# Bomb disposal robot with arm

**Who and why**
Police bomb squads need a remote-controlled vehicle that lifts, carries and disarms suspect objects while people stay away. Small robots can't lift a shell or a gas bottle. The large ones don't pass a door.

**Must do**
- Lift 250 kg from level floor, load centred 100 mm ahead of the vehicle's front end
- Lift 150 kg at 600 mm ahead
- Reach 1.5 m beyond its front end, at 1 m height, with light objects
- Hold pipes and shells of 60 to 155 mm without relying on friction; open to 250 mm at the mouth
- Break car windows and prise boot lids
- Carry and fire the squad's two-shot disruptor: 4 kg, held by two M6 screws 40 mm apart, with an M8 four-pin plug

**Must fit**
- Doorways 900 mm wide and 2,000 mm high
- Van floor: chassis up to 1,850 mm long, arm not counted
- Tail lift: 600 kg ready for work

**Duty**
- 3 km/h on the flat, 20 degree ramps, 120 mm kerbs
- Two-hour calls, with the drives working about a tenth of the time
- Rain and mud
- 24 V, charged from the van

**Safety**
- One stop button, or a lost radio link, stops all movement. The load stays up and the pictures stay on.

**Volume and cost**
- 12 a year
- Parts and shop hours under 60,000 euros each

**Maker**
A small plate-working and machine shop. There is no budget for moulds, dies or casting patterns, and four people build and test one robot a month.

**Design reasoning**

## A 250 kg lift from a body that fits a door

1. **Load chart.** The arm turns about an axis 300 mm ahead of the rear axle, and the front tyres end 1,138 mm ahead of that axis. I rate 250 kg at 1,300 mm from it and 150 kg at 1,850 mm. That covers the brief's 1,238 and 1,738 mm. The shoulder lies 90 mm behind the axis, so it needs 250 × 9.81 × 1.39 = 3.4 kNm, plus roughly 1 kNm for the arm itself.

2. **Width.** The robot is 784 mm over the tyres, which leaves 58 mm a side in the doorway. This narrow track limits lifting to the side, so the controller needs a load limiter. Two pressure sensors on the lift cylinder and the arm's angles give load and reach. The slew encoder and an inclinometer give the load's place over the tyres.

## Kerbs and turning

3. **Six twin wheels.** With four wheels 1,238 mm apart and 75 mm under the belly covers, a 120 mm kerb would ground the hull from 464 mm ahead of the rear axle. A middle axle halves the span. Four small idlers, 40 mm off the floor, take edges in the gaps. Tracks would also bridge kerbs, but 12 sets a year of own rollers and tensioners don't suit the cost. Rims and 400 mm tyres are bought.

4. **One motor a side.** On a kerb one axle may carry most of the drive, so six wheel motors would each need nearly a whole side's torque. Two 2.2 kW motors with chains are cheaper. Each gives 7.0 Nm × 25 × 3 = 525 Nm, about 450 after losses and 600 for seconds. The speed is 3,000 / 75 = 40 rpm, or 3.0 km/h. If all 600 Nm go on through a 25-tooth sprocket, the chain pulls 600 / 0.076 = 7.9 kN. A 12B-1 chain breaks at 28.9 kN.

5. **Hull.** The sides are 8 mm aluminium 5052, about 13 kg each, and take M4 threads directly. Steel of half the thickness would weigh about 19 kg. A 20 mm deck of 6061 carries the arm.

## Turning and lifting the arm

6. **Slew.** A bought, enclosed 60:1 worm gearbox hangs under the deck. Cutting our own ring and worm for 12 robots would cost more and leave the grease to be sealed. It bears 13 kNm of tilting, against 250 × 9.81 × 1.3 = 3.2 kNm of load and about 1 kNm of arm. The drive gives 800 Nm. A full load and the arm on a 5 degree side slope ask 4.2 kNm × sin 5° = about 370 Nm.

7. **Oil for the heavy joints.** The slewing gearbox weighs 24 kg and gives 1.5 kNm. An electric shoulder would need about three times that. The 63 mm lift cylinder weighs 13 kg. At 160 bar it pushes 50 kN, which gives 4.5 kNm on its shortest lever and 8.0 kNm on the longest, where the full load is lifted. At 4.2 L/min the boom moves 8 degrees a second.

8. **Elbow and wrist.** The elbow's 50 mm cylinder gives at least 31.4 kN × 67 mm = 2.1 kNm. The forearm held level with 250 kg needs 1.5 kNm plus its own weight. At 1,300 mm from the slew axis the lever is then about 128 mm, which gives 4.0 kNm. The wrist swings 175 degrees, and a cylinder acting straight on its lever would have almost no leverage at the ends. Rockers and links keep at least 1,090 Nm. With the gripper level that holds 1,090 / (9.81 × 0.84) = 132 kg, less the gripper's weight. Both ratings, 250 and 150 kg, are therefore for a hanging gripper.

9. **Welded plate arm.** Boom, forearm, wrist and tower are laser-cut S355, so no casting patterns are needed. The boom's two 4 mm cheeks alone, 181 mm deep, carry the load's 2.4 kNm at about 55 MPa. The 40 mm shoulder pin presses its bronze bushes with 28 kN / (40 × 36 mm) = 19 MPa at 180 bar.

10. **Gripper.** A 55 mm cylinder pulls both jaws shut with 30 kN. Two hooks with 45 degree flanks on each jaw carry round objects. Roll is electric, 150 Nm through a planetary gear. A wear-steel claw on the forearm breaks glass and prises lids.

## Oil, current and stopping

11. **Valves on the tower.** Four functions with valves in the hull would need eight oil passages through the slew axis. With the valves on the tower, two are enough, beside a slip ring. Hoses and cables run inside the boom on opposite sides. The gripper's two hoses hang in loops for ±180 degrees of roll.

12. **Supply.** Two 12 V, 120 Ah batteries lie under the nose cover, where they lift straight out. They sit only 253 mm behind the front axle and so give little counterweight. All drives together draw 340 A, behind a 350 A fuse.

13. **Stopping.** Stop button, key and link watchdog drop both contactors, the valve supply and the firing supply. Spring brakes and load-holding valves hold the joints. Cameras and radio are fed past the stop relay.

## Making

- Hull, tower, boom, forearm, wrist: laser-cut, bent where needed, welded; pin bosses bored in line afterwards
- Axles, housings, bosses, pins: turned; axle hexagons milled
- Deck, yoke, roll housing: milled
- Rockers, wrist links, jaws, claw: laser-cut wear steel
- Tray: folded stainless; filler pipe: bent stainless tube
- Bought: motors, cylinders, pump, valves, slewing gearbox, rotary union, bearings, chains, rims, tyres, cameras

## Assembly and service

1. Weld and paint the structures.
2. Fit axles, travel motors and chains.
3. Fit power pack, electrics and batteries, and wire them.
4. Build the slew drive under the deck, then lower the deck.
5. Bolt on the tower; pin on boom, forearm and wrist.
6. Add roll unit and gripper; lay the arm's hoses and cables.
7. Fit tray and mast with their lines, bleed, close covers, fit wheels.

The end axles slide 20 mm to tension the axle chains, and the travel motors 16 mm to tension theirs. Two belly covers reach chains and pump. Oil is filled and dipped under the nose cover.

## Check against the brief

- **250 and 150 kg:** joint forces met; stability to be tested. I estimate tipping at 255 kg at 1,850 mm.
- **Reach:** met, 1.73 m at 1 m height.
- **Grip:** mouth met, 300 mm. Taking thin pipes off the floor not met, see weak spots. Holding to be tested; estimated 3.2 kN on a 155 mm shell against 2.45 kN for the full 250 kg. A dropped shell can go off, but one of 155 mm weighs about 45 kg, or 0.44 kN, and the hooks hold seven times that.
- **Windows and lids:** to be tested. Full elbow force puts 32 kN on the claw's front screw, close to the shear strength of an M10. Both claw screws are therefore M16, which shear at about 157 mm² × 0.6 × 1,040 MPa = 98 kN. The spacer and backing bar are 34 mm wide for them, and the bar is 16 mm thick, as deep a thread as the screws are wide.
- **Disruptor:** mounting and plug met; firing to be tested. It reaches about 180 mm past the jaw tips, so it must come off before the gripper lifts from the floor.
- **Doorway:** met, 784 mm wide and about 1,425 mm high with the boom level.
- **Chassis length:** met, 1,674 mm from the front tyres to the mast's rear clamps.
- **Mass:** budget 444 kg with disruptor, to be weighed. The strong drives and slew gearbox may bring it to about 500 kg, still under 600.
- **Speed:** not shown. Rated motor speed gives 3.02 km/h on unloaded tyres, which leaves under 1% for their squash. It must be timed on the flat; if it falls short, the gearing must change.
- **Ramp:** torque met, 149 Nm a side; stability to be tested.
- **Kerb:** to be tested.
- **Two hours:** 2 × (0.1 × 340 + 0.9 × 5) = 77 Ah of 120; to be tested.
- **24 V charging:** fused socket fitted; to be tested with the van's charger.
- **Rain, mud:** gaskets, seals and sealant fitted; to be tested.
- **Stop:** circuit provided; to be tested.
- **Cost:** not costed. Cut plate, two travel motors and bought gearboxes serve it. Before release, part prices and shop hours must be added up against the 60,000 euros.
- **One a month:** not shown; the same hours must fit four people.
- **Weak spots:** with the arm swung sideways and reached out, I estimate tipping at 28 kg, or empty on an 8 degree slope. Below a factor of 1.3 the limiter is to stop slew, travel and outward moves. Its sensors are in the model, its software isn't yet; that must be written and proved before release. Turning on the spot with 250 kg is also to be tested. The jaw tips reach 75 mm past the middle of the grip, so a pipe thinner than about 150 mm must be propped up off the floor before the hooks can close round it. Nobody may go near to do that, so the jaws need new hooks and tips that end less than 60 / 2 = 30 mm past the middle of a 60 mm pipe. If one pair of jaws can't also hold the 155 mm shell, thin pipes need a second pair.

To the buyer: the model that follows still has the present jaws. We won't release the robot until they are changed, jaws and claw are tested, the load limiter is proved and the cost is added up.

design.py (build123d, millimetres) builds the pieces and their assembly, and ends with product, the parts list, where each made piece names the folder of its shop programs. Part 1 of 7:

FILE: design.py
import math
from collections import namedtuple
from functools import cache

from build123d import *


# ======================================================================== standards
Screws = namedtuple("Screws", "kind size length grip seats")  # grip: what lies between head and thread; seats: under the heads, z outward
Ram = namedtuple("Ram", "bore rod stroke closed tube pin width valve ports extension")  # valve: its place from the foot; ports: 1 toward the rod, -1 toward the foot; extension: extra rod outside the barrel
CAP, BUTTON, SUNK, HEX, GRUB = "ISO4762", "ISO7380", "ISO10642", "ISO4017", "ISO4026"
PITCH = {3: 0.5, 4: 0.7, 5: 0.8, 6: 1.0, 8: 1.25, 10: 1.5, 12: 1.75, 16: 2.0}
CLEARANCE = {3: 3.4, 4: 4.5, 5: 5.5, 6: 6.6, 8: 9.0, 10: 11.0, 16: 17.5}
HEADS = {  # across, high, key
    CAP: {3: (5.5, 3, 2.5), 4: (7, 4, 3), 5: (8.5, 5, 4), 6: (10, 6, 5), 8: (13, 8, 6), 10: (16, 10, 8), 16: (24, 16, 14)},
    BUTTON: {3: (5.7, 1.65, 2), 4: (7.6, 2.2, 2.5), 5: (9.5, 2.75, 3), 6: (10.5, 3.3, 4), 8: (14, 4.4, 5)},
    SUNK: {5: (11.2, 3.1, 3), 6: (13.44, 3.72, 4), 10: (22.4, 6.2, 6)},
    HEX: {5: (8, 3.5, 0), 6: (10, 4, 0), 8: (13, 5.3, 0), 10: (16, 6.4, 0)}}
NUTS = {5: (8, 6.2), 6: (10, 7), 8: (13, 9.2), 10: (16, 11.4)}  # ISO 7040: across flats, high
Circlip = namedtuple("Circlip", "thick groove back lug wide gap hole")  # DIN 471
CIRCLIPS = {12: Circlip(1, 11.5, 1.8, 3.3, 3.4, 3.3, 1.7), 16: Circlip(1, 15.2, 2.2, 3.7, 3.4, 3.3, 1.7), 20: Circlip(1.2, 19, 2.6, 4, 4, 3.6, 2),
            25: Circlip(1.2, 23.9, 3, 4.4, 4, 4.2, 2), 30: Circlip(1.5, 28.6, 3.5, 5, 4, 4.2, 2)}
Taper = namedtuple("Taper", "bore outer width cone cup roller rollers lean apex reach")  # ISO 355; the rollers' axes meet at apex
RACE_ANGLE = 13.856
KEYS = {6: (6, 3.5), 8: (7, 4.0)}  # DIN 6885 by width: height, depth in the shaft
RUN = 0.05  # a running fit's play, off the shaft
SLIP = 0.03  # a locating fit's play, off the shaft
TIGHT = 0.04  # interference of bushes and pins
K6, P7 = 0.012, 0.03  # interference of a bearing's seat, and of a taper bearing's cup
CLINCH_HOLE = 6.35  # self-clinching nut S-M5
FIT_UP = 0.2  # play of what is welded in
GASKET_T, GASKET_GAP = 3, 2  # closed-cell foam, free and squeezed
SHIM_T = 1  # what slides between welded walls is so much narrower a side, and its shims are picked to suit
PANEL_THREAD, PANEL_HOLE = 22, 22.5  # IEC 60947 panel switches
RIGHT, AHEAD, UP = (1, 0, 0), (0, 1, 0), (0, 0, 1)
LEFT, ASTERN, DOWN = (-1, 0, 0), (0, -1, 0), (0, 0, -1)
BOTH = (1, -1)
HAND = {1: "right", -1: "left"}
HERE = Location()
SIDE_VIEW = Location(Plane.YZ)  # the arm's frames: x ahead, y up, z to the right
OVER = Rot(180, 0, 0)  # from a link's right side to its left


def seats(way, points):
    return tuple(Location(Plane(origin=p, z_dir=way)) for p in points)


def polar(radius, angle, about=(0, 0)):
    return about[0] + radius * math.cos(math.radians(angle)), about[1] + radius * math.sin(math.radians(angle))


def circle_of(count, across, z, start=0, about=(0, 0)):
    return [(*polar(across / 2, start + 360 * k / count, about), z) for k in range(count)]


def flanks(x, points, way=1):
    """Seats on both sides of the hull at (y, z); way -1 puts the heads inside."""
    return tuple(seat for s in BOTH for seat in seats((s * way, 0, 0), [(s * x, y, z) for y, z in points]))


def spot(frame, *point):
    return (frame * Pos(*point)).position


def way_of(frame, direction):
    return spot(frame, *direction) - frame.position


def axis_at(frame, at=(0, 0), way=UP):
    return {"at": list(spot(frame, *at)), "axis": list(way_of(frame, way))}


def aimed(frame, start, target):
    """The frame at start, in the plane of frame, whose x points at target."""
    to = spot(frame.inverse(), *target)
    return frame * Pos(*start) * Rot(0, 0, math.degrees(math.atan2(to.Y - start[1], to.X - start[0])))


# ======================================================================== hull
HULL_HALF, SIDE_T, BELLY_T, BELLY_BEND = 240, 8, 4, 6
INSIDE, SIDE_MID = HULL_HALF - SIDE_T, HULL_HALF - SIDE_T / 2
REAR, REAR_T, REAR_FOOT, KEEL = -185, 6, 150, 80
FLOOR = KEEL + BELLY_T
DECK, DECK_T, DECK_FRONT = 535, 20, 720
UNDER_DECK = DECK - DECK_T
NOSE, NOSE_CHIN = 1420, 120  # front end and its chamfer
NOSE_SLOPE, NOSE_T = 13, 3
NOSE_LONG = (NOSE - DECK_FRONT) / math.cos(math.radians(NOSE_SLOPE))
NOSE_SILL = DECK - NOSE_T - GASKET_GAP / math.cos(math.radians(NOSE_SLOPE))
NOSE_TOP = NOSE_SILL - NOSE_LONG * math.sin(math.radians(NOSE_SLOPE))
LEDGE_FROM, LEDGE = 3, (20, 10)
LEDGE_HOLES = [(k * SIDE_MID / 2, LEDGE_FROM + LEDGE[0] / 2, NOSE_T) for k in (-1, 0, 1)]  # their screws hold the cover's upper edge down on its gasket
GASKET_LIP = 1  # the nose gasket's upper edge presses so far on the deck's front face
NOSE_FACE = Pos(0, DECK_FRONT, DECK - NOSE_T) * Rot(-NOSE_SLOPE, 0, 0)
BELLY_LINE = [(REAR + REAR_T, REAR_FOOT), (REAR + 66, KEEL), (NOSE - NOSE_CHIN, KEEL), (NOSE, KEEL + NOSE_CHIN), (NOSE, NOSE_TOP)]
BULKHEADS, BULKHEAD_T = (110, 690), 12
CHAIN_WAY, WINDOW_SILL = (156, 216, 296), 316
LOOM_SILL = 425  # below it the rear bulkhead leads the travel motors' chain pull to the hull's sides
FANS, FAN_Z, FAN, FAN_DEEP, FAN_HOLES = (123, -123), 235, 120, 38, 105  # 120 mm fan pattern
GRILLE_RADII, GRILLE_SLOT = (15, 27, 39, 51), 6
INLETS, INLET_Z, INLET_SLOT, INLET_ROWS = (70, -70), 285, (92, 8), range(-42, 43, 12)  # the fans draw air from the nose, past the batteries and the drives
CHARGE_AT, KEY_SWITCH_AT, SIDE_SWITCH_AT = (-195, 438), (-198, 490), (845, 468)
NAME_AT, NAME_SIZE = (272, 452), (360, 74)
TOW_Z, TOW_T = 190, 6
CATCH_HALF, CATCH_FOOT, CATCH_KNEE, CATCH_REACH, CATCH_TOP, CATCH_T = 45, 412, 508, 38, 530, 2
TYPE_Z, TYPE_SIZE = 308, (90, 56)
LEVEL_AT, LEVEL_HOLES = (187, 424), 54  # the inclinometer
NOSE_CAMERA_AT = (200, 44)
STIFFENER_Z, STIFFENER = 156, (40, 15)
SUMP_SIZE, SUMP_LAP, SUMP_T = (100, 400), 18, 3  # hand holes to the chains, the pump and the shelf's screws
SUMPS = [Pos(s * 155, 455, KEEL) for s in BOTH]

DECK_SCREWS = Screws(BUTTON, 4, 30, DECK_T, seats(UP, [(s * SIDE_MID, 115 + 72 * k, DECK) for s in BOTH for k in range(9)]))
BULKHEAD_SCREWS = Screws(SUNK, 6, 35, DECK_T, seats(UP, [(x, y + BULKHEAD_T / 2, DECK) for y in BULKHEADS for x in range(-175, 176, 70)]))
REAR_SCREWS = Screws(BUTTON, 4, 16, REAR_T, seats(ASTERN, [(s * SIDE_MID, REAR, 170 + 100 * k) for s in BOTH for k in range(4)] + [(x, REAR, DECK - 9) for x in range(-195, 196, 130)]))
NOSE_SCREWS = Screws(BUTTON, 4, 16, NOSE_T + GASKET_GAP, seats(UP, [(s * SIDE_MID, 40 + 160 * k, NOSE_T) for s in BOTH for k in range(5)] + LEDGE_HOLES))
NAME_SCREWS = Screws(BUTTON, 5, 8, 2, flanks(HULL_HALF + 2, [(NAME_AT[0] + s * 160, NAME_AT[1]) for s in BOTH]))
FAN_SCREWS = Screws(BUTTON, 4, 12, REAR_T, seats(ASTERN, [(x + a * FAN_HOLES / 2, REAR, FAN_Z + b * FAN_HOLES / 2) for x in FANS for a in BOTH for b in BOTH]))
CHARGE_SCREWS = Screws(BUTTON, 4, 10, 4, seats(ASTERN, [(CHARGE_AT[0] + a * 22, REAR - 4, CHARGE_AT[1] + b * 22) for a in BOTH for b in BOTH]))
CATCH_SCREWS = Screws(HEX, 6, 10, CATCH_T, seats(ASTERN, [(s * 30, REAR - CATCH_T, z) for s in BOTH for z in (426, 480)]))
SUMP_SCREWS = Screws(BUTTON, 5, 12, SUMP_T + GASKET_GAP, seats(DOWN, [(s * (SUMP_SIZE[0] + SUMP_LAP) / 2, y, -SUMP_T - GASKET_GAP) for s in BOTH for y in range(-195, 196, 130)]))
INLET_SCREWS = Screws(BUTTON, 4, 12, BELLY_T, seats(AHEAD, [(x + a * FAN_HOLES / 2, NOSE, INLET_Z + b * FAN_HOLES / 2) for x in INLETS for a in BOTH for b in BOTH]))
LEVEL_SCREWS = Screws(BUTTON, 5, 16, REAR_T, seats(ASTERN, [(LEVEL_AT[0] + s * LEVEL_HOLES / 2, REAR, LEVEL_AT[1]) for s in BOTH]))
TOW_SCREWS = Screws(BUTTON, 6, 20, TOW_T + REAR_T, seats(ASTERN, [(s * 40, REAR - TOW_T, TOW_Z) for s in BOTH]))

# ======================================================================== running gear; an axle's z runs outward from the hull's middle
TYRE_R, TYRE_HALF, BEAD_HALF, KNOBS, TYRES_AT = 200, 35, 27, 32, (285, 357)
RIM_D, BEAD_D = 282, 254  # 10 inch rim
CHAIN_PITCH, ROLLER, TOOTH_W, CHAIN_GAP, CHAIN_W, CHAIN_H = 19.05, 12.07, 11.1, 11.68, 19.4, 16.1  # ISO 606 12B-1
AXLE_TEETH, BULL_TEETH, MOTOR_TEETH, AXLE_LINKS, MOTOR_LINKS = 25, 33, 11, 90, 44
SPROCKET_L, SPROCKET_HUB, OUTER_ROW, INNER_ROW, PINION_FROM = 28, 46, 196, 168, 176
AXLE_FLATS, AXLE_D, HEX_PLAY = 30, 34, 0.1  # both ends are hexagons
AXLE_BEARING, AXLE_SEAL = (35, 72, 23), (42, 72, 8)  # 4207
BEARINGS_AT, AXLE_SEAL_AT, HUB_FROM = (224, 281), 306, 318
HOUSING_PILOT, HOUSING_FLANGE, HOUSING_T, HOUSING_HOLES, NUT_STRIP = 82, 140, 12, (25, 54), (100, 20, 8)
TAKE_UP, JACK_AT, JACK_LUG = (-2, 18), 72, (16, 30)  # the end axles slide so far to tension their chains
DISC_AT, DISC_T, DISC_D, STAR_T, HUB_PILOT, WHEEL_BOLT_CIRCLE, SPOKES = 345, 6, 240, 8, 44, 136, 5
HUB_TO = DISC_AT + DISC_T
MOTOR_KEY = (8, 45, 199.5)  # width, length, middle
IDLER_Z, IDLER_D, IDLER_RIM, IDLER_FROM, IDLER_W = 150, 220, 170, 284, 42
IDLER_BEARING, IDLER_DISH = (20, 42, 12), 14  # 6004
IDLER_END = IDLER_FROM + IDLER_W - IDLER_DISH


def pitch_radius(teeth):
    return CHAIN_PITCH / 2 / math.sin(math.pi / teeth)


def chain_span(first, second, links):
    """Distance of the two sprockets, and the slant of the straight runs in radians."""
    apart, slant = links * CHAIN_PITCH / 2, 0
    for _ in range(30):
        slant = math.asin((pitch_radius(first) - pitch_radius(second)) / apart)
        apart = (links - first * (0.5 + slant / math.pi) - second * (0.5 - slant / math.pi)) * CHAIN_PITCH / 2 / math.cos(slant)
    return apart, slant


def outward(side, y, z):
    return Pos(0, y, z) * Rot(0, 0, 90 - 90 * side) * SIDE_VIEW


AXLE_PITCH = chain_span(AXLE_TEETH, AXLE_TEETH, AXLE_LINKS)[0]
MOTOR_Z = TYRE_R + chain_span(BULL_TEETH, MOTOR_TEETH, MOTOR_LINKS)[0]
MOTOR_X, MOTOR_Y, MOTOR_SHAFT, MOTOR_HALF, MOTOR_HOLES = 90, 40, 30, 60, 90
MOTOR_TAKE_UP, MOTOR_WASHER, DRAW_AT, DRAW_Z, DRAW_LUG = (-4, 12), (10.5, 25, 4), (130, 62), 472, (40, 30)
GUARD_Z, GUARD_FROM, GUARD_HALF, GUARD_T = 458, 188, 50, 2
WHEELS = {f"{HAND[s]} {place} wheel": outward(s, k * AXLE_PITCH, TYRE_R) for s in BOTH for k, place in enumerate(("rear", "middle", "front"))}
IDLERS = {f"{HAND[s]} {place} idler": outward(s, (k + 0.5) * AXLE_PITCH, IDLER_Z) for s in BOTH for k, place in enumerate(("rear", "front"))}
PINIONS = {f"{HAND[s]} pinion": outward(s, 0, MOTOR_Z) for s in BOTH}
SLIDING = {"rear": -1, "front": 1}  # the way each end axle is pushed
JACKS = [frame * Rot(0, 0, 90 - 90 * s * way) for s in BOTH for place, way in SLIDING.items() for frame in [WHEELS[f"{HAND[s]} {place} wheel"]]]

HOUSING_SCREWS = Screws(CAP, 8, 30, HOUSING_T + SIDE_T, seats(UP, [(a * HOUSING_HOLES[0], b * HOUSING_HOLES[1], HULL_HALF + HOUSING_T) for a in BOTH for b in BOTH]))
JACK_SCREW = Screws(CAP, 8, 40, 0, seats(LEFT, [(-HOUSING_FLANGE / 2 - 40, 0, HULL_HALF + JACK_LUG[0] / 2)]))
STUB_SCREWS = Screws(CAP, 6, 18, SIDE_T, seats(DOWN, circle_of(4, 54, INSIDE, 45)))
WHEEL_BOLTS = Screws(HEX, 8, 16, DISC_T, seats(UP, circle_of(SPOKES, WHEEL_BOLT_CIRCLE, HUB_TO, 10)))
RIM_BOLTS = Screws(HEX, 8, 16, DISC_T, seats(UP, circle_of(SPOKES, 218, HUB_TO, 46)))
AXLE_BOLT = Screws(HEX, 10, 25, 5, seats(DOWN, [(0, 0, INNER_ROW - 5)]))
IDLER_BOLT = Screws(HEX, 8, 20, 3, seats(UP, [(0, 0, IDLER_END + 3)]))
KNOB_STUD = Screws(None, 12, 20, 0, seats(UP, [(0, 0, HUB_TO)]))
PINION_GRUB = Screws(GRUB, 6, 8, 0, seats(RIGHT, [(SPROCKET_HUB / 2, 0, OUTER_ROW + 21)]))
MOTOR_SCREWS = Screws(HEX, 10, 35, BULKHEAD_T + MOTOR_WASHER[2], seats(AHEAD, [(s * MOTOR_X + a * MOTOR_HOLES / 2, BULKHEADS[0] + BULKHEAD_T + MOTOR_WASHER[2], MOTOR_Z + b * MOTOR_HOLES / 2)
                                                                               for s in BOTH for a in BOTH for b in BOTH]))
DRAW_SCREWS = Screws(CAP, 10, 65, DRAW_LUG[1], seats(UP, [(s * DRAW_AT[0], DRAW_AT[1], DRAW_Z + DRAW_LUG[1]) for s in BOTH]))
DRAW_THREADS = Screws(None, 10, 35, 0, seats(UP, [(s * DRAW_AT[0], DRAW_AT[1], MOTOR_Z + MOTOR_HALF) for s in BOTH]))
GUARD_SCREWS = Screws(BUTTON, 5, 12, SIDE_T, flanks(HULL_HALF, [(-160, 445), (-160, 360), (-16, 427)]))

# ======================================================================== slew drive
SLEW_Y, SLEW_POSE = 300, -6
SLEW = Pos(0, SLEW_Y, 0)
SLEWED = SLEW * Rot(0, 0, SLEW_POSE)
RING_BORE, RING_D, RING_W, RING_RACE, RING_RECESS, RING_PLAY = 160, 295, 88, 227.5, 3, 0.4  # enclosed slewing gearbox
RING_HOLES, INNER_CIRCLE, OUTER_CIRCLE, RACE_Z, RING_VEE = 12, 184, 270, 495, 10
RING_TOP = UNDER_DECK + RING_RECESS
RING_FOOT = RING_TOP - RING_W
SLEW_SEAL = (210, 240, 15)
FOOT_Z, FOOT_T, FOOT_PILOT, UNION_BORE = 540, 12, 120, 62
WHEEL_TEETH, WHEEL_D, WHEEL_FACE, WORM_D, WORM_X, WORM_Z = 60, 246, 26, 40, 144, 450
WORM = Pos(WORM_X, SLEW_Y, WORM_Z) * Rot(0, 0, 180) * Rot(90, 0, 0)  # x toward the wheel, z ahead
WORM_HALF, WORM_NECK, WORM_TAIL, WORM_TIP, WORM_KEY = 75, 25, 100, 172, (6, 22, 157)
WORM_CASE, BLOCK_FROM, BLOCK_TO, BLOCK_HALF, MOTOR_PILOT = 72, 120, 140, 40, 42
WORM_END, ROLL_END = 20, 25  # shaft ends that enter a gearmotor
STAY_X, STAY_Z, STAY_T = -160, 396, 3

RING_SCREWS = Screws(SUNK, 10, 35, DECK - RING_TOP, seats(UP, circle_of(RING_HOLES, OUTER_CIRCLE, DECK, 180 / RING_HOLES)))
FOOT_SCREWS = Screws(CAP, 10, 50, FOOT_Z + FOOT_T - RING_TOP, seats(UP, circle_of(RING_HOLES, INNER_CIRCLE, FOOT_Z + FOOT_T)))
SLEW_MOTOR_SCREWS = Screws(CAP, 6, 20, 8, seats(UP, circle_of(4, 90, BLOCK_TO + 8, 45)))
UNION_SCREWS = Screws(CAP, 6, 20, 8, seats(DOWN, circle_of(4, 104, RING_TOP - 14, 45)))
STAY_SCREWS = Screws(CAP, 6, 14, STAY_T, seats(DOWN, [(x, s * 14, z - STAY_T) for x, z in ((-190, UNDER_DECK), (-62, STAY_Z)) for s in BOTH]))

# ======================================================================== arm
SHOULDER_AT, BOOM_L, FOREARM_L = (-90, 1350), 1460, 610
BOOM_POSE, ELBOW_POSE, WRIST_POSE = 17, -46, -53
BOOM_LIMITS, ELBOW_LIMITS, WRIST_LIMITS = (-35, 75), (-130, -10), (-112, 63)
TOWER = SLEWED * SIDE_VIEW
BOOM = TOWER * Pos(*SHOULDER_AT) * Rot(0, 0, BOOM_POSE)
FOREARM = BOOM * Pos(BOOM_L, 0) * Rot(0, 0, ELBOW_POSE)
WRIST = FOREARM * Pos(FOREARM_L, 0) * Rot(0, 0, WRIST_POSE)
ROLL = WRIST * Rot(0, 90, 0)  # z along the gripper
GRIPPER = WRIST * Rot(90, 0, 0)  # x along the gripper, y to the right jaw
SHOULDER_PIN, ELBOW_PIN, WRIST_PIN, ROCKER_PIN, LINK_PIN = 40, 30, 25, 30, 20
BUSH_WALL, BUSH_FLANGE, PIN_HEAD, SENSOR_W = 3, 2.5, 5, 14
BOSS_WALL, SPIGOT_WALL = 13, 11
BUSHES = {"shoulder": 36, "elbow": 32, "wrist": 24}  # length
GREASE_GROOVE, GREASE_WAY, NIPPLE_THREAD = (4, 0.8), 2.5, 6
LINERS = {12: (14, 20), 16: (18, 20), 20: (23, 15), 30: (34, 20)}  # ISO 3547 wrapped bushes by pin: outside, length

# The cylinders are the arm's end stops: each piston bottoms just past its joint's range, before any plates meet.
LIFT = Ram(63, 35, 270, 550, 75, 30, 35, 95, 1, 25)
ELBOW = Ram(50, 30, 240, 463, 60, 25, 30, 95, -1, 6)
TILT = Ram(50, 22, 230, 407, 60, LINK_PIN, 30, 170, 1, 0)
GAUGE_L, GAUGE_PORTS = 36, Screws(None, 10, 9, 0, seats(DOWN, [(LIFT.valve + s * 16, LIFT.tube / 2 + 16, -20) for s in BOTH]))  # one into each chamber
LIFT_FOOT, LIFT_EYE = (85, 683), (157, -34)  # on the tower, on the boom
ELBOW_FOOT, ELBOW_EYE = (876, 36), (117, -67)  # on the boom, on the forearm
TILT_FOOT, ROCKER_AT, ROCKER_L, LINK_L, HORN_AT = (100, 92), (525, -15), 230, 175, polar(70, 45)
LUG_T, LUG_FROM, LIFT_LUG_T, LIFT_LUG_FROM = 8, ELBOW.width / 2 + 0.5, 10, LIFT.width / 2 + 0.5
LINK_FROM, LINK_T, ROCKER_HUB = LUG_FROM + LUG_T + 0.5, LINERS[LINK_PIN][1], 42
HORN_REACH = (spot(WRIST, *HORN_AT) - spot(FOREARM, *ROCKER_AT)).length
ROCKER = aimed(FOREARM, ROCKER_AT, spot(WRIST, *HORN_AT)) * Rot(0, 0, math.degrees(math.acos((ROCKER_L ** 2 + HORN_REACH ** 2 - LINK_L ** 2) / (2 * ROCKER_L * HORN_REACH))))
LINK = aimed(ROCKER, (ROCKER_L, 0), spot(WRIST, *HORN_AT))
RAM_EYES = {"lift": spot(BOOM, *LIFT_EYE), "elbow": spot(FOREARM, *ELBOW_EYE), "wrist": LINK.position}
BARRELS = {name: aimed(frame, foot, RAM_EYES[name]) for name, frame, foot in (("lift", TOWER, LIFT_FOOT), ("elbow", BOOM, ELBOW_FOOT), ("wrist", FOREARM, TILT_FOOT))}
BARRELS["elbow"] *= OVER  # its valve hangs underneath
RAM_SPANS = {name: (eye - BARRELS[name].position).length for name, eye in RAM_EYES.items()}

# ---- tower
TOWER_HALF, TOWER_T, TOWER_FOOT = 135, 5, FOOT_Z + FOOT_T
TOWER_IN = TOWER_HALF - TOWER_T
BACK_X, BACK_LEAN, APRON_X, APRON_TOP, FRONT_LEAN = -115, 5, 147, 630, 19.5
COLLAR_Z, COLLAR_T, COLLAR_HALF, COLLAR_REAR, COLLAR_FRONT, SKIRT_H, SKIRT_T = 1021, 12, 155, -180, 42, 40, 3
HEAD_FOOT, HEAD_HALF, HEAD_T, HEAD_REAR, HEAD_TOP = COLLAR_Z + COLLAR_T, 98, 8, -145, 1329
HEAD_IN = HEAD_HALF - HEAD_T
BACK = TOWER * Pos(BACK_X, TOWER_FOOT) * Rot(0, 0, BACK_LEAN) * Rot(0, -90, 0)  # x to the right, y up the wall, z out of it
FRONT = TOWER * Pos(APRON_X, APRON_TOP) * Rot(0, 0, FRONT_LEAN) * Rot(0, 90, 0)
COVER_H, COVER_T, RAIL_W, RAIL_T = 365, 3, 20, 8
LID_AT, LID_T = (16, LIFT_FOOT[1]), 4
DRAIN_AT, DRAIN_W, DRAIN_H = 105, 20, 10  # rain that falls into the tower runs out under the apron
LOOM_Z = 70  # hoses run so far left of the middle, cables so far right

COVER_SCREWS = Screws(BUTTON, 5, 10, COVER_T, seats(UP, [(s * (TOWER_IN - RAIL_W / 2), 30 + 103 * k, COVER_T) for s in BOTH for k in range(4)]))
PIN_PLATE_SCREWS = Screws(BUTTON, 5, 10, 4, seats(UP, [(0, s * 34, TOWER_HALF + 4) for s in BOTH]))
LID_SCREW = Screws(CAP, 10, 25, LID_T + TOWER_T, seats(UP, [(*LID_AT, TOWER_HALF + LID_T)]))
VALVE_SCREWS = Screws(CAP, 6, 16, TOWER_T, seats(DOWN, [(x, y, -TOWER_T) for x in (-116, 10) for y in (98, 178)]))

# ---- boom
BOOM_HALF, CHEEK_T, BOOM_T, BOOM_BOSS = 105, 4, 3, 113
BOOM_IN = BOOM_HALF - CHEEK_T
BOOM_TOP = [(0, 41), (860, 74), (BOOM_L, 36)]
BOOM_BELLY = [(225, -134), (890, -101), (1222, -119)]
BOOM_CHIN = (1365, -72)
CHIN_END = 1207  # the folded forearm clears it
DIAPHRAGM_AT, BOOM_WEB_AT, BOOM_WEB_H, WEB_T = 420, 740, 48, 5


def along(line, x, below=0):
    """The point at x on a broken line, or so far below it."""
    (x0, y0), (x1, y1) = line[:2] if x <= line[1][0] else line[1:]
    return x, y0 + (y1 - y0) * (x - x0) / (x1 - x0) - below


ROOF = aimed(HERE, BOOM_TOP[0], BOOM_TOP[1]) * Rot(-90, 0, 0)  # on the boom's back, z out of it
HATCH_AT, HATCH_SIZE, STRIP_AT = 495, (130, 140), 165
BOOM_COVER_T = 2
RUB_AT, RUB_PITCH, RUB_T = (1307, -55), 32, 5
BELLY_SCREWS = Screws(BUTTON, 5, 10, CHEEK_T + SHIM_T, tuple(seat for s in BOTH for seat in seats((0, 0, s), [(*along(BOOM_BELLY, 340 + 85 * k, -14), s * BOOM_HALF) for k in range(7)])))
HATCH_SCREWS = Screws(BUTTON, 5, 10, 4, seats(UP, [(HATCH_AT + a * 54, b * 59, 4) for a in BOTH for b in BOTH]))
STRIP_SCREWS = Screws(BUTTON, 5, 16, 8, seats(UP, [(STRIP_AT, s * 75, 8) for s in BOTH]))
RUB_SCREWS = Screws(HEX, 5, 8, CHEEK_T, tuple(seat for s in BOTH for seat in seats((0, 0, s), [(RUB_AT[0] + k * RUB_PITCH, RUB_AT[1], s * BOOM_HALF) for k in (-1, 0, 1)])))

# ---- forearm
FORE_HALF, FORE_T, FORE_TOP, FORE_SKIN, FORE_NOTCH, FORE_WALL_AT, FORE_BELLY_FROM = 65, 5, 37, 4, 200, 260, 215
FORE_IN = FORE_HALF - FORE_T
FORE_BELLY = [(130, -110), (490, -78)]
FORE_FORK, FORE_FORK_R, FORE_PRONG = (30, 472), 20, (50, 590)  # the back's fork round the rockers, at root and tips: half its gap, and its place
CLAW_Z, CLAW_T, WORK_LAMP_AT, ARM_CAMERA_AT = 112, 8, (530, 18), (254, 2)
CLAW_FOOT, CLAW_BAR, NUT_BAR_T = (425, 14), (120, 34), 16
CLAW_SCREWS = Screws(CAP, 16, 80, CLAW_Z + CLAW_T - FORE_IN, seats(UP, [(CLAW_FOOT[0] - s * 40, CLAW_FOOT[1], CLAW_Z + CLAW_T) for s in BOTH]))
WORK_LAMP_SCREWS = Screws(CAP, 5, 14, 6, seats(UP, circle_of(2, 46, CLAW_Z + CLAW_T + 6, 29, WORK_LAMP_AT)))
ARM_CAMERA_SCREWS = Screws(CAP, 5, 12, 6, seats(UP, circle_of(2, 52, FORE_HALF + 6, 0, ARM_CAMERA_AT)))

# ---- wrist and roll
WRIST_HALF, WRIST_T, WRIST_BOSS, WRIST_REAR, WRIST_FRONT, WRIST_SKIN = 75, 5, 80, -62, 54, 3
WRIST_IN = WRIST_HALF - WRIST_T
PIN_WAY, PIN_WAY_R, PIN_WAY_ANGLE = LINK_PIN + 1, 100, 108  # the link's pin goes in over a shallow scallop in the cheek's loaded edge
CROWN_AT, CROWN_T, LID_FROM, WRIST_END = 90, 20, 125, 395
ROLL_FROM, ROLL_BLOCK, ROLL_BOSS, ROLL_HALF = 290, 345, 96, WRIST_IN - SHIM_T
ROLL_BEARING = Taper(40, 68, 19, 19, 14.5, 6.6, 22, 12.358, -114.304, 126.157)  # 32008
ROLL_SEAL, ROLL_CONES, ROLL_KEY, ROLL_NUT = (50, 68, 8), (305, 373), (8, 36, 270), 11
FLANGE_AT, FLANGE_D, FLANGE_T, FLANGE_PILOT, NECK_D = 440, 96, 12, 50, 78  # six M8 on 80, pilot 50

ROLL_SCREWS = Screws(BUTTON, 6, 16, WRIST_T + SHIM_T, tuple(seat for s in BOTH for seat in seats((s, 0, 0), [(s * WRIST_HALF, y, z) for y in (-40, 34) for z in (356, 384)])))
WRIST_LID_SCREWS = Screws(BUTTON, 5, 12, WRIST_SKIN, seats(ASTERN, [(s * 45, WRIST_REAR, z) for z in (LID_FROM + 10, 370) for s in BOTH]))
ROLL_MOTOR_SCREWS = Screws(CAP, 5, 20, 8, seats(DOWN, circle_of(4, 84, ROLL_FROM - 8, 45)))
FLANGE_SCREWS = Screws(CAP, 8, 22, FLANGE_T, seats(UP, circle_of(6, 80, FLANGE_AT + FLANGE_T, 30)))
HAND_CAMERA_SCREWS = Screws(BUTTON, 5, 12, WRIST_SKIN, seats(ASTERN, [(s * 40, WRIST_FRONT - WRIST_SKIN, z) for s in BOTH for z in (155, 285)]))
HAND_CAMERA_GLAND = (-46, 245)

# ---- gripper
GRIP_BORE, GRIP_ROD, GRIP_TUBE, GRIP_STROKE = 55, 25, 65, 55
YOKE_FROM, YOKE_TO, YOKE_HALF, YOKE_DEEP, YOKE_R, YOKE_SLOT, YOKE_COUNTERBORE = 560, 600, 95, 22, 16, 46, 14
JAW_T, JAW_PIN, JAW_AT, JAW_LINK_AT, TIPS = 20, 16, (580, 75), (738, 26), 915
FORK_HALF, FORK_R = JAW_T / 2 + 0.3, 6.5
CROSSHEAD_FROM, CROSSHEAD_TO, CROSSHEAD_PIN_AT, GRIP_PIN, GRIP_LINK_T = 606, 642, (628, 19), 12, 5
SEAT_AT, SEAT_HALF, SEAT_DEEP = 840, 50, 5  # round work lies between two hooks with flanks of 45 degrees
HOOK_H, HOOK_RELIEF, HOOK_PLAY = 12, 28, 0.5  # the hooks are half as thick as the jaws, and pass each other as these shut
HOOKS = (SEAT_AT - SEAT_HALF, SEAT_AT + SEAT_HALF)
PAD_HALF, PAD_T, PAD_GROOVE, PAD_GROOVES = 31, 8, 2, range(SEAT_AT - 10, SEAT_AT + 11, 5)
GRIP_LINK_L = math.dist(CROSSHEAD_PIN_AT, JAW_LINK_AT)
JAW_SWING = 29  # opens the front hooks to 300
JAW_ARM = (Pos(*JAW_AT) * Rot(0, 0, JAW_SWING) * Pos(JAW_LINK_AT[0] - JAW_AT[0], JAW_LINK_AT[1] - JAW_AT[1])).position
GRIP_TRAVEL = JAW_ARM.X - math.sqrt(GRIP_LINK_L ** 2 - (JAW_ARM.Y - CROSSHEAD_PIN_AT[1]) ** 2) - CROSSHEAD_PIN_AT[0]
JAWS = {"right": GRIPPER, "left": GRIPPER * OVER}
GRIP_LINKS = {hand: aimed(frame, CROSSHEAD_PIN_AT, spot(frame, *JAW_LINK_AT)) for hand, frame in JAWS.items()}
TOOL = Pos(958, 30, 24) * Rot(0, 113, 0)  # the disruptor's clamp, z along its barrels
BARREL_D, BARREL_L, BARREL_APART = 48, 280, 160
FIRING_SOCKET = (0, -BARREL_APART / 2 - 42, 0)

YOKE_SCREWS = Screws(CAP, 8, 45, YOKE_TO - YOKE_FROM - 9, seats(RIGHT, [(YOKE_TO - 9, a * 20, b * 12) for a in BOTH for b in BOTH]))
ROD_THREAD = Screws(None, 16, 20, 0, seats(LEFT, [(CROSSHEAD_FROM, 0, 0)]))
PAD_SCREWS = Screws(SUNK, 5, 16, PAD_T, seats(ASTERN, [(SEAT_AT - s * 21, SEAT_DEEP, 0) for s in BOTH]))
TOOL_SCREWS = Screws(CAP, 6, 16, 6, seats(UP, [(x, 24, JAW_T / 2 + 6) for x in (SEAT_AT - 40, SEAT_AT)]))

# ======================================================================== tray and mast
TRAY_FRONT, TRAY_H, TRAY_T = 88, 58, 2
TRAY_FLOOR = DECK + TRAY_T
TRAY_KNOB_AT, TRAY_TAB_AT, TRAY_TAB_T = (66, 562), (96, 524), 3
MAST_AT, MAST_D, MAST_WALL, MAST_TOP, MAST_PLATE, MAST_FOOT_T = (180, -142), 40, 4, 1296, 6, 12
HOOP_AT, HOOP_D, HOOP_WALL, HOOP_BEND, HOOP_FOOT, HOOP_TOP, HOOP_END = (165, -205), 20, 2, 36, 440, 1260, 1190
CLAMPS_AT, CLAMP_H, CLAMP_WALL, CLAMP_GAP, CLAMP_EAR = (705, 1010), 15, 6, 1.5, 9
CLAMP_SPAN = math.dist(MAST_AT, HOOP_AT)
DOME_AT, DOME_D = (280, 10), 152
TO_DOME = aimed(HERE, MAST_AT, DOME_AT)
DOME_LEAD_Z, GROMMET_D, MAST_GROOVE = MAST_TOP - 24, 14, 7
SONAR_LEAD, MAST_WAY = 3.5, 10  # the grommets' bores: the tray's closes on its lead, the mast's is sheltered by the mast head
RADIO_AT, RADIO_SIZE, AERIAL_AT = (-148, -75), (106, 92, 118), (-179, -96)
LAMP_AT, LAMP_Z, SONAR_AT, FILTER_AT = (50, -125), 666, (104, 565), (176, 15)
FILTER_PORTS = (FILTER_AT[1] - 25, FILTER_AT[1] + 20)

TRAY_SCREWS = Screws(BUTTON, 6, 12, TRAY_T, seats(UP, [(s * 223, y, TRAY_FLOOR) for s in BOTH for y in (-85, 60)]))
TAB_SCREWS = Screws(BUTTON, 5, 12, TRAY_TAB_T, flanks(HULL_HALF + TRAY_TAB_T, [TRAY_TAB_AT]))
TRAY_KNOBS = Screws(None, 6, 14, TRAY_TAB_T + TRAY_T, flanks(HULL_HALF + TRAY_TAB_T, [TRAY_KNOB_AT]))
MAST_SCREWS = Screws(CAP, 6, 25, MAST_FOOT_T + TRAY_T, seats(UP, circle_of(3, 60, TRAY_FLOOR + MAST_FOOT_T, 10, MAST_AT)))
DOME_SCREWS = Screws(BUTTON, 5, 16, MAST_PLATE, seats(UP, circle_of(3, 84, MAST_TOP + MAST_PLATE, 0, DOME_AT)))
CLAMP_SCREWS = Screws(CAP, 5, 18, CLAMP_EAR + CLAMP_GAP, seats(AHEAD, [(x, CLAMP_EAR, 0) for x in (-MAST_D / 2 - 13, CLAMP_SPAN + HOOP_D / 2 + 13)]))
SONAR_SCREWS = Screws(BUTTON, 4, 8, TRAY_T, seats(AHEAD, [(SONAR_AT[0] + s * 21, REAR + TRAY_T, SONAR_AT[1]) for s in BOTH]))
TRAY_UNITS = {"radio": (RADIO_AT, (35, 30)), "lamp": (LAMP_AT, (18, 0)), "filter": (FILTER_AT, (0, 44))}  # place, and half the way between its two screws
TRAY_UNIT_SCREWS = {name: Screws(BUTTON, 5, 12, TRAY_T, seats(DOWN, [(x + s * dx, y + s * dy, DECK) for s in BOTH])) for name, ((x, y), (dx, dy)) in TRAY_UNITS.items()}

# ======================================================================== supply and electrics
BATTERY_SIZE, BATTERY_Y, BATTERY_POSTS = (171, 330, 215), 985, ((45, -135), (45, 135))  # plus, minus
BATTERIES = [Pos(s * BATTERY_SIZE[0] / 2, BATTERY_Y, FLOOR) * Rot(0, 0, 90 - 90 * s) for s in BOTH]
POST_H, STOP_W, STOP_H, GUIDE_W, STRAP_T, STRAP_HALF = 12, 30, 20, 12, 3, 60
BAY_PLAY, LINING_T, GUIDE_HALF, CUSHION_T, CUSHION_GAP, CUSHION_AT = 4, 6, 100, 12, 8, 120  # foam takes up the 2 by which the cases stray
BAY_END = BATTERY_SIZE[1] / 2 + BAY_PLAY
SHELF_Z, SHELF_T, SHELF_FROM, SHELF_TO, SHELF_TOP = 303, 3, 400, 680, 500
SHELF_SHIM, SHELF_HOLES = 2, ((490, 575, 660), (430, 484))
DRIVE_AT, DRIVE_SIZE = (-125, 520), (180, 160, 40)
DRIVE_STUDS = {"left+": (-70, -65), "left-": (-40, -65), "right+": (40, -65), "right-": (70, -65), "minus": (-70, 65), "plus": (70, 65), "slew+": (-25, 65), "slew-": (5, 65),
               "return": (0, -65), "logic": (75, 28)}
DRIVE_SOCKETS = {"left": (-55, -15), "right": (-15, -15), "slew": (20, 15), "can": (60, -15)}
BUS_Y, BUS_X, BUS_H, BUS_T, CONTACTOR_POLES = 618, (20, 95, 175), 55, 5, 36  # drive contactor, pump contactor, fuse box
FUSE_STUDS = {"in": (0, 42), "board": (-14, -44), "charge": (14, -44), "safe": (-14, -24), "arm": (14, -24)}
PUMP_FUSE_AT, PUMP_FUSE_SIZE, PUMP_FUSE_STUDS = (192, 508), (34, 100, 15), 50.8  # MEGA bolt-down fuse
PUMP_Z, PUMP_BLOCK, PUMP_STUDS = 175, (330, 390), {"plus": (24, 215), "minus": (-24, 215)}
TANK_FRONT, FILLER_Z, FILLER_Y, FILLER_TOP, FILLER_D, FILLER_WALL, FILLER_BEND = 650, 130, 770, 320, 25, 2, 50
BOARD_T, STANDOFF_H, BOARD_EDGE = 1.6, 10, 5
MAIN_BOARD, TOWER_BOARD = (160, 110, 5), (170, 96, 30)  # length, width, and how far the holes lie from the ends
BOX_LEFT, BOX_FOOT, BOX_TOP, BOX_DEEP, BOX_T, BOX_RIM, BOX_RIM_T, BOX_EAR, BOX_LID_T = 17, 150, 420, 38, 2, 7, 5, 14, 6  # the tower board's sealed box
BOX_MID, BOX_FRONT, GLAND_Z = (BOX_LEFT + TOWER_IN) / 2, -TOWER_T - BOX_DEEP - BOX_RIM_T, -TOWER_T - BOX_DEEP / 2
Gland = namedtuple("Gland", "thread flats high bore")
GLANDS = {"Small gland": Gland(16, 19, 21, 8.5), "Large gland": Gland(25, 29, 26, 16)}
BOX_WAYS = {"power": 37.5, "slip ring": 12.5, "pressure": -12.5, "valves": -37.5}  # the small glands, from the box's middle
GLAND_PLACES = {**{name: BACK * seats(ASTERN, [(BOX_MID + x, BOX_FOOT, GLAND_Z)])[0] for name, x in BOX_WAYS.items()}, "arm": BACK * seats(AHEAD, [(BOX_MID, BOX_TOP, GLAND_Z)])[0]}
END_SOCKETS = [*[("Mega-Fit" if way == "power" else "Micro-Fit", -1, y) for way, y in BOX_WAYS.items()],  # the tower board's lying sockets: family, end, middle
               ("Mini-Fit", 1, 5), *[("Micro-Fit", 1, y) for y in (-16, 26, -32)]]
SOCKET_PEGS = (0, 3.85, 0, 3.85, 6.3, 3.85, 3.85, 0)  # each socket's pegs, from its middle
MAIN_BOARD_AT = Pos(60, 465, SHELF_Z + STANDOFF_H)
TOWER_BOARD_AT = BACK * Pos(BOX_MID, 274, -TOWER_T - STANDOFF_H) * Rot(0, 180, 0) * Rot(0, 0, 90)

BOARD_SCREW = Screws(BUTTON, 3, 6, BOARD_T, seats(UP, [(0, 0, BOARD_T)]))
BOX_SCREWS = Screws(CAP, 5, 14, BOX_LID_T + GASKET_GAP, seats(DOWN, [(BOX_MID + s * 26, y, BOX_FRONT - GASKET_GAP - BOX_LID_T) for s in BOTH for y in (BOX_FOOT - 6, BOX_TOP + 6)]))
STRAP_SCREWS = Screws(CAP, 6, 12, STRAP_T, seats(UP, [(a * 40, b * (BAY_END + 19), STOP_H + STRAP_T) for a in BOTH for b in BOTH]))
PUMP_SCREWS = Screws(BUTTON, 8, 20, BELLY_T, seats(DOWN, [(s * 41, y, KEEL) for s in BOTH for y in (360, 620)]))
SHELF_SCREWS = Screws(BUTTON, 5, 20, SIDE_T + SHELF_SHIM + SHELF_T, flanks(HULL_HALF, [(y, z) for y in SHELF_HOLES[0] for z in SHELF_HOLES[1]]))
SHELF_UNITS = {"drive": (DRIVE_AT, (75, 60)), "drive contactor": ((BUS_X[0], BUS_Y - 18), (15, 20)), "pump contactor": ((BUS_X[1], BUS_Y - 18), (15, 20)), "fuses": ((BUS_X[2], BUS_Y), (0, 40)),
               "pump fuse": (PUMP_FUSE_AT, (0, 40))}
SHELF_UNIT_SCREWS = {name: Screws(BUTTON, 5, 12, SHELF_T, seats(DOWN, [(s * dx, s * dy, -SHELF_T) for s in BOTH])) for name, (_, (dx, dy)) in SHELF_UNITS.items()}
ON_SHELF = {name: Pos(*at, SHELF_Z) for name, (at, _) in SHELF_UNITS.items()}

# ---- clips for hoses and cables: kind (bore, height of its middle); a clip stands on z = 0, its bundle runs along x
CLIP_KINDS = {"Trunk clip": (20, 31), "Hose clip": (16, 18), "Cable clip": (14, 18), "Tall clip": (14, 31), "Main clip": (16, 31), "Loom clip": (12, 18), "Lead clip": (9, 18), "Small clip": (7, 14), "Lead grip": (5, 14), "Sensor clip": (4, 14)}
CLIP_W, CLIP_EAR, CLIP_REACH = 14, 5, 21
Clip = namedtuple("Clip", "kind body place")
FACING_REAR, FACING_AHEAD = Rot(0, -90, 0) * Rot(0, 0, 90), Rot(0, 90, 0) * Rot(0, 0, 90)
CLIPS = {
    "pump lead": Clip("Lead clip", "hull", Pos(165, 420, SHELF_Z) * Rot(0, 0, 65)),
    "nose loom": Clip("Lead clip", "hull", Pos(-20, 660, SHELF_Z) * Rot(0, 0, 90)),
    "rear loom": Clip("Loom clip", "hull", SLEW * Pos(STAY_X - STAY_T, 0, 437) * Rot(0, -90, 0) * Rot(0, 0, -90)),
    "tray loom": Clip("Cable clip", "hull", SLEW * Pos(STAY_X - STAY_T, 0, 477) * Rot(0, -90, 0) * Rot(0, 0, -90)),
    "left fan lead": Clip("Small clip", "hull", Pos(-75, REAR + REAR_T, 378) * Rot(-90, 0, 180)),
    "right fan lead": Clip("Small clip", "hull", Pos(75, REAR + REAR_T, 378) * Rot(-90, 0, 180)),
    "tower hoses": Clip("Trunk clip", "tower", Pos(COLLAR_REAR, COLLAR_Z - SKIRT_H / 2, -LOOM_Z) * FACING_REAR),
    "tower cables": Clip("Main clip", "tower", Pos(HEAD_REAR + TOWER_T, HEAD_FOOT + 30, LOOM_Z) * FACING_AHEAD),
    "shoulder lead": Clip("Sensor clip", "tower", Pos(HEAD_REAR + TOWER_T, 1190, 22) * FACING_AHEAD),
    "root hoses": Clip("Trunk clip", "boom", Pos(200, -40, -BOOM_IN)),
    "middle hoses": Clip("Trunk clip", "boom", Pos(490, -26, -BOOM_IN)),
    "elbow hoses": Clip("Hose clip", "boom", Pos(1098, -33, -BOOM_IN)),
    "root cables": Clip("Main clip", "boom", Pos(200, -40, BOOM_IN) * Rot(0, 180, 0)),
    "middle cables": Clip("Main clip", "boom", Pos(490, -26, BOOM_IN) * Rot(0, 180, 0)),
    "elbow cables": Clip("Hose clip", "boom", Pos(1098, -33, BOOM_IN) * Rot(0, 180, 0)),
    "forearm hoses": Clip("Hose clip", "forearm", Pos(185, -45, -FORE_HALF) * Rot(0, 180, 0)),
    "tip hoses": Clip("Tall clip", "forearm", Pos(455, -20, -FORE_HALF) * Rot(0, 180, 0)),
    "forearm cables": Clip("Hose clip", "forearm", Pos(185, -45, FORE_HALF)),
    "claw cables": Clip("Cable clip", "forearm", Pos(345, -45, FORE_HALF)),
    "tip cables": Clip("Tall clip", "forearm", Pos(455, -20, FORE_HALF)),
    "wrist lead": Clip("Sensor clip", "forearm", Pos(405, -66, FORE_HALF) * Rot(0, 0, 180)),
    "firing lead": Clip("Lead grip", "forearm", aimed(HERE, along(FORE_BELLY, 345), FORE_BELLY[1]) * Pos(0, 0, -25) * Rot(90, 0, 90)),
    "firing tail": Clip("Lead grip", "wrist", Pos(215, 15, -WRIST_HALF) * OVER),
    "wrist hoses": Clip("Cable clip", "wrist", Pos(125, -10, -WRIST_HALF) * OVER),
    "wrist cables": Clip("Cable clip", "wrist", Pos(125, 10, WRIST_HALF)),
    "left loop": Clip("Small clip", "wrist", Pos(290, -25, -WRIST_HALF) * OVER),
    "right loop": Clip("Small clip", "wrist", Pos(330, 0, WRIST_HALF) * Rot(0, 0, 35))}
LINKS = {"hull": HERE, "tower": TOWER, "boom": BOOM, "forearm": FOREARM, "wrist": WRIST}
CLIP_SCREW = Screws(BUTTON, 5, 10, CLIP_EAR, seats(UP, [(0, -CLIP_REACH, CLIP_EAR)]))
CLIP_BOLT = Screws(HEX, 5, 16, CHEEK_T + CLIP_EAR, seats(DOWN, [(0, -CLIP_REACH, -CHEEK_T)]))
REAR_CLIPS, REAR_CLIP_BOLT = ("left fan lead", "right fan lead"), Screws(BUTTON, 5, 20, REAR_T + CLIP_EAR, seats(DOWN, [(0, -CLIP_REACH, -REAR_T)]))


# ======================================================================== features
CUT = Mode.SUBTRACT
HANGING, STANDING = (Align.CENTER, Align.CENTER, Align.MAX), (Align.CENTER, Align.CENTER, Align.MIN)


def face_through(corners):
    """A face from corners, each one point or the three points of an arc."""
    edges = []
    for here, after in zip(corners, corners[1:] + corners[:1]):
        if len(here) == 3:
            edges.append(Edge.make_three_point_arc(*here))
        if (after[0] - here[-1]).length > 1e-6:
            edges.append(Edge.make_line(here[-1], after[0]))
    return Face(Wire(edges))


def outline(*points):
    """A sketch through (x, y) or (x, y, corner radius)."""
    at, corners = [Vector(*p[:2]) for p in points], []
    for k, p in enumerate(points):
        a, b = (at[k - 1] - at[k]).normalized(), (at[(k + 1) % len(at)] - at[k]).normalized()
        half, r = math.acos(max(-1, a.dot(b))) / 2, p[2] if len(p) > 2 else 0
        corners.append([at[k] + a * r / math.tan(half), at[k] + (a + b).normalized() * (r / math.sin(half) - r), at[k] + b * r / math.tan(half)] if r else [at[k]])
    return face_through(corners)


def oblong(x0, x1, y0, y1, r=0):
    return outline((x0, y0, r), (x1, y0, r), (x1, y1, r), (x0, y1, r))


def wrapped(*points):
    """A sketch drawn taut, counterclockwise, round points (x, y) and circles (x, y, radius); a negative radius is hollow."""
    rounds = [(*p, 0)[:3] for p in points]
    sides = [math.degrees(math.atan2(b[1] - a[1], b[0] - a[0]) - math.acos((a[2] - b[2]) / math.dist(a[:2], b[:2]))) for a, b in zip(rounds, rounds[1:] + rounds[:1])]
    turns = [(a, a + (b - a) % math.copysign(360, r) / 2, b) for a, b, (_, _, r) in zip(sides[-1:] + sides, sides, rounds)]
    return face_through([[Vector(*polar(r, a, (x, y))) for a in turn[:3 if r else 1]] for (x, y, r), turn in zip(rounds, turns)])


def slot(a, b, width):
    return wrapped((*a, width / 2), (*b, width / 2))

def disc(d, x=0, y=0):
    return Face(Wire.make_circle(d / 2, Plane((x, y, 0))))


def folded(points, t, r):
    """Section of sheet t thick with inner bend radius r; the metal lies left of the line through points."""
    at = [Vector(*p) for p in points]
    left = [Vector(a.Y - b.Y, b.X - a.X).normalized() for a, b in zip(at, at[1:])]
    across = [left[0], *[(a + b) / (1 + a.dot(b)) for a, b in zip(left, left[1:])], left[-1]]
    radii = [(0, 0), *[(r + t, r) if a.cross(b).Z > 0 else (r, r + t) for a, b in zip(left, left[1:])], (0, 0)]
    return outline(*[(p.X, p.Y, q[0]) for p, q in zip(at, radii)], *[(p.X + n.X * t, p.Y + n.Y * t, q[1]) for p, n, q in zip(at, across, radii)][::-1])


def plate(sketch, start, thick, plane=Plane.XY, mode=Mode.ADD):
    extrude(plane.offset(start) * sketch, amount=thick, dir=plane.z_dir, mode=mode)


def pierce(*sketches, plane=Plane.XY):
    """Cuts right through."""
    extrude([plane.offset(-2000) * s for s in sketches], amount=4000, dir=plane.z_dir, mode=CUT)


def turned(*points, at=HERE, mode=Mode.ADD):
    """Revolves (diameter, z) or (diameter, z, chamfer) about z."""
    spots, corners = [Vector(p[0] / 2, 0, p[1]) for p in points], []
    for k, p in enumerate(points):
        near = (spots[k - 1], spots[(k + 1) % len(spots)])
        corners += [[spots[k] + (n - spots[k]).normalized() * p[2]] for n in near] if len(p) > 2 else [[spots[k]]]
    revolve(at * face_through(corners), axis=Axis.Z.located(at), mode=mode)


def block(x0, x1, y0, y1, z0, z1, r=0, mode=Mode.ADD):
    plate(oblong(x0, x1, y0, y1, r), z0, z1 - z0, mode=mode)


def peg(d, start, way, length, mode=Mode.ADD):
    with Locations(*seats(way, [start])):
        Cylinder(d / 2, length, align=STANDING, mode=mode)


def six_sided(flats):
    return outline(*[polar(flats / math.sqrt(3), 60 * k) for k in range(6)])


def hexagon(flats, start, high, at=HERE, mode=Mode.ADD):
    plate(six_sided(flats), start, high, Plane(at), mode)


def nipple(tip, way, length=20):
    """A hose's swivel nut and ferrule, ending at tip."""
    place = seats(way, [tip])[0]
    hexagon(12, -length, length - 10, place)
    plate(disc(10), -10, 10, Plane(place))


def clear(screws, *frames):
    """Clearance holes."""
    with Locations(*[frame * seat for frame in frames or [HERE] for seat in screws.seats]):
        Cylinder(CLEARANCE[screws.size] / 2, screws.grip, align=HANGING, mode=CUT)
        if screws.kind == SUNK:
            across, high, _ = HEADS[SUNK][screws.size]
            Cone(across / 2 - high, across / 2, high, align=HANGING, mode=CUT)


def tap_depth(screws):
    return screws.length + 2 * PITCH[screws.size]


def tapped(screws, *frames):
    """Tapped holes, two pitches past the tips and drilled two more."""
    d, pitch, deep = screws.size, PITCH[screws.size], tap_depth(screws)
    section = outline((0, 1 - screws.grip), (d / 2, 1 - screws.grip), (d / 2, -deep), ((d - pitch) / 2, -deep), ((d - pitch) / 2, -deep - 2 * pitch), (0, -deep - 2 * pitch - 0.3 * (d - pitch)))
    with Locations(*[frame * seat for frame in frames or [HERE] for seat in screws.seats]):
        add(Solid.revolve(Plane.XZ * section, 360, Axis.Z), mode=CUT)


def clinch_seats(screws, sheet, *frames):
    return [frame * seat * Pos(0, 0, -screws.grip - sheet) * OVER for frame in frames or [HERE] for seat in screws.seats]


def clinched(screws, sheet, *frames):
    """Holes for self-clinching nuts, in sheet that is too thin to tap."""
    with Locations(*clinch_seats(screws, sheet + 1, *frames)):
        Cylinder(CLINCH_HOLE / 2, sheet + 2, align=HANGING, mode=CUT)


def bore(d, start, end, lead=0.5, at=HERE):
    """A bore from its mouth at start, with a lead-in."""
    inward = math.copysign(lead, end - start)
    turned((0, start), (d + 2 * lead, start), (d, start + inward), (d, end), (0, end), at=at, mode=CUT)


def eye_plate(sketch, start, thick, *eyes):
    """A plate with bores (diameter, x, y) for pins that come from above."""
    plate(sketch, start, thick)
    for d, x, y in eyes:
        bore(d, start + thick, start, at=Pos(x, y))


def key_body(key, shaft, mode=Mode.ADD):
    """A parallel key in its place on the +y side of a shaft along z, or its seat."""
    width, length, middle = key
    high, deep = KEYS[width]
    plate(slot((middle - (length - width) / 2, 0), (middle + (length - width) / 2, 0), width), shaft / 2 - deep, high, Plane.ZX, mode)


def keyway_top(width, shaft):
    return shaft / 2 + KEYS[width][0] - KEYS[width][1] + 0.3


def keyway(width, shaft, start, end):
    block(-width / 2, width / 2, 0, keyway_top(width, shaft), start, end, mode=CUT)


def clips_on(body, side=0):
    return [c.place for c in CLIPS.values() if c.body == body and c.place.position.Z * side >= 0]


# ======================================================================== standard parts
@cache
def screw(kind, size, length):
    with BuildPart() as part:
        turned((0, 0), (size, 0), (size, -length, 0.1 * size), (0, -length))
        across, high, key = (0, 0, size / 2) if kind == GRUB else HEADS[kind][size]
        if kind == HEX:
            hexagon(across, 0, high)
        elif kind == CAP:
            turned((0, 0), (across, 0), (across, high, 0.08 * size), (0, high))
        elif kind == BUTTON:
            turned((0, 0), (across, 0), (across, 0.15 * high), (0.8 * across, 0.65 * high), (0.5 * across, high), (0, high))
        elif kind == SUNK:
            turned((0, 0), (across, 0), (size, -high), (0, -high))
        if key:
            hexagon(key, (0 if kind == SUNK else high) - 0.4 * size, size, mode=CUT)
    return part.part


def make_screw(screws):
    return screw(*screws[:3])


def make_nut(size):
    flats, high = NUTS[size]
    with BuildPart() as part:
        hexagon(flats, 0, 0.75 * high)
        plate(disc(0.92 * flats), 0, high)
        pierce(disc(size))
    return part.part


def make_panel_nut():
    with BuildPart() as part:
        hexagon(27, 0, 5)
        pierce(disc(PANEL_THREAD))
    return part.part


def make_standoff():
    with BuildPart() as part:
        hexagon(5.5, -STANDOFF_H, STANDOFF_H)
        peg(3, (0, 0, -STANDOFF_H), DOWN, 5)
        peg(3, (0, 0, 0), DOWN, 7, CUT)
    return part.part


def make_circlip(shaft):
    c = CIRCLIPS[shaft]
    inner, across = c.groove / 2, (c.gap + c.wide) / 2
    with BuildPart() as part:
        with BuildSketch() as flat:
            with Locations((0, 0.2 * c.back)):
                Circle(inner + 0.8 * c.back)
            with Locations(*[(s * across, -0.6 * inner) for s in BOTH]):
                Rectangle(c.wide, inner + c.lug, align=(Align.CENTER, Align.MAX))
            Circle(inner + c.lug, mode=Mode.INTERSECT)
            Circle(inner, mode=CUT)
            Rectangle(c.gap, inner + 2 * c.lug, align=(Align.CENTER, Align.MAX), mode=CUT)
            fillet(flat.vertices(), 0.15 * c.back)
            with Locations(*[(s * across, -math.sqrt((inner + c.lug - c.hole) ** 2 - across ** 2)) for s in BOTH]):
                Circle(c.hole / 2, mode=CUT)
        extrude(amount=c.thick)
    return part.part


def make_key(key, shaft):
    with BuildPart() as part:
        key_body(key, shaft)
    return part.part


def make_inner_ring(bearing):
    d, outer, w = bearing
    land = d + 0.33 * (outer - d)
    with BuildPart() as part:  # the balls are drawn as a ridge
        turned((d, 0, 0.5), (land, 0), (land, 0.3 * w), (land + 0.4 * w, w / 2), (land, 0.7 * w), (land, w), (d, w, 0.5))
    return part.part


def make_outer_ring(bearing):
    d, outer, w = bearing
    land, rim = d + 0.33 * (outer - d) + 0.1, outer - 0.3 * (outer - d)
    with BuildPart() as part:  # with its two seals
        turned((outer, 0, 0.5), (outer, w, 0.5), (rim, w), (rim, w - 0.6), (land, w - 0.6), (land, 0.7 * w), (land + 0.4 * w, w / 2), (land, 0.3 * w), (land, 0.6), (rim, 0.6), (rim, 0))
    return part.part
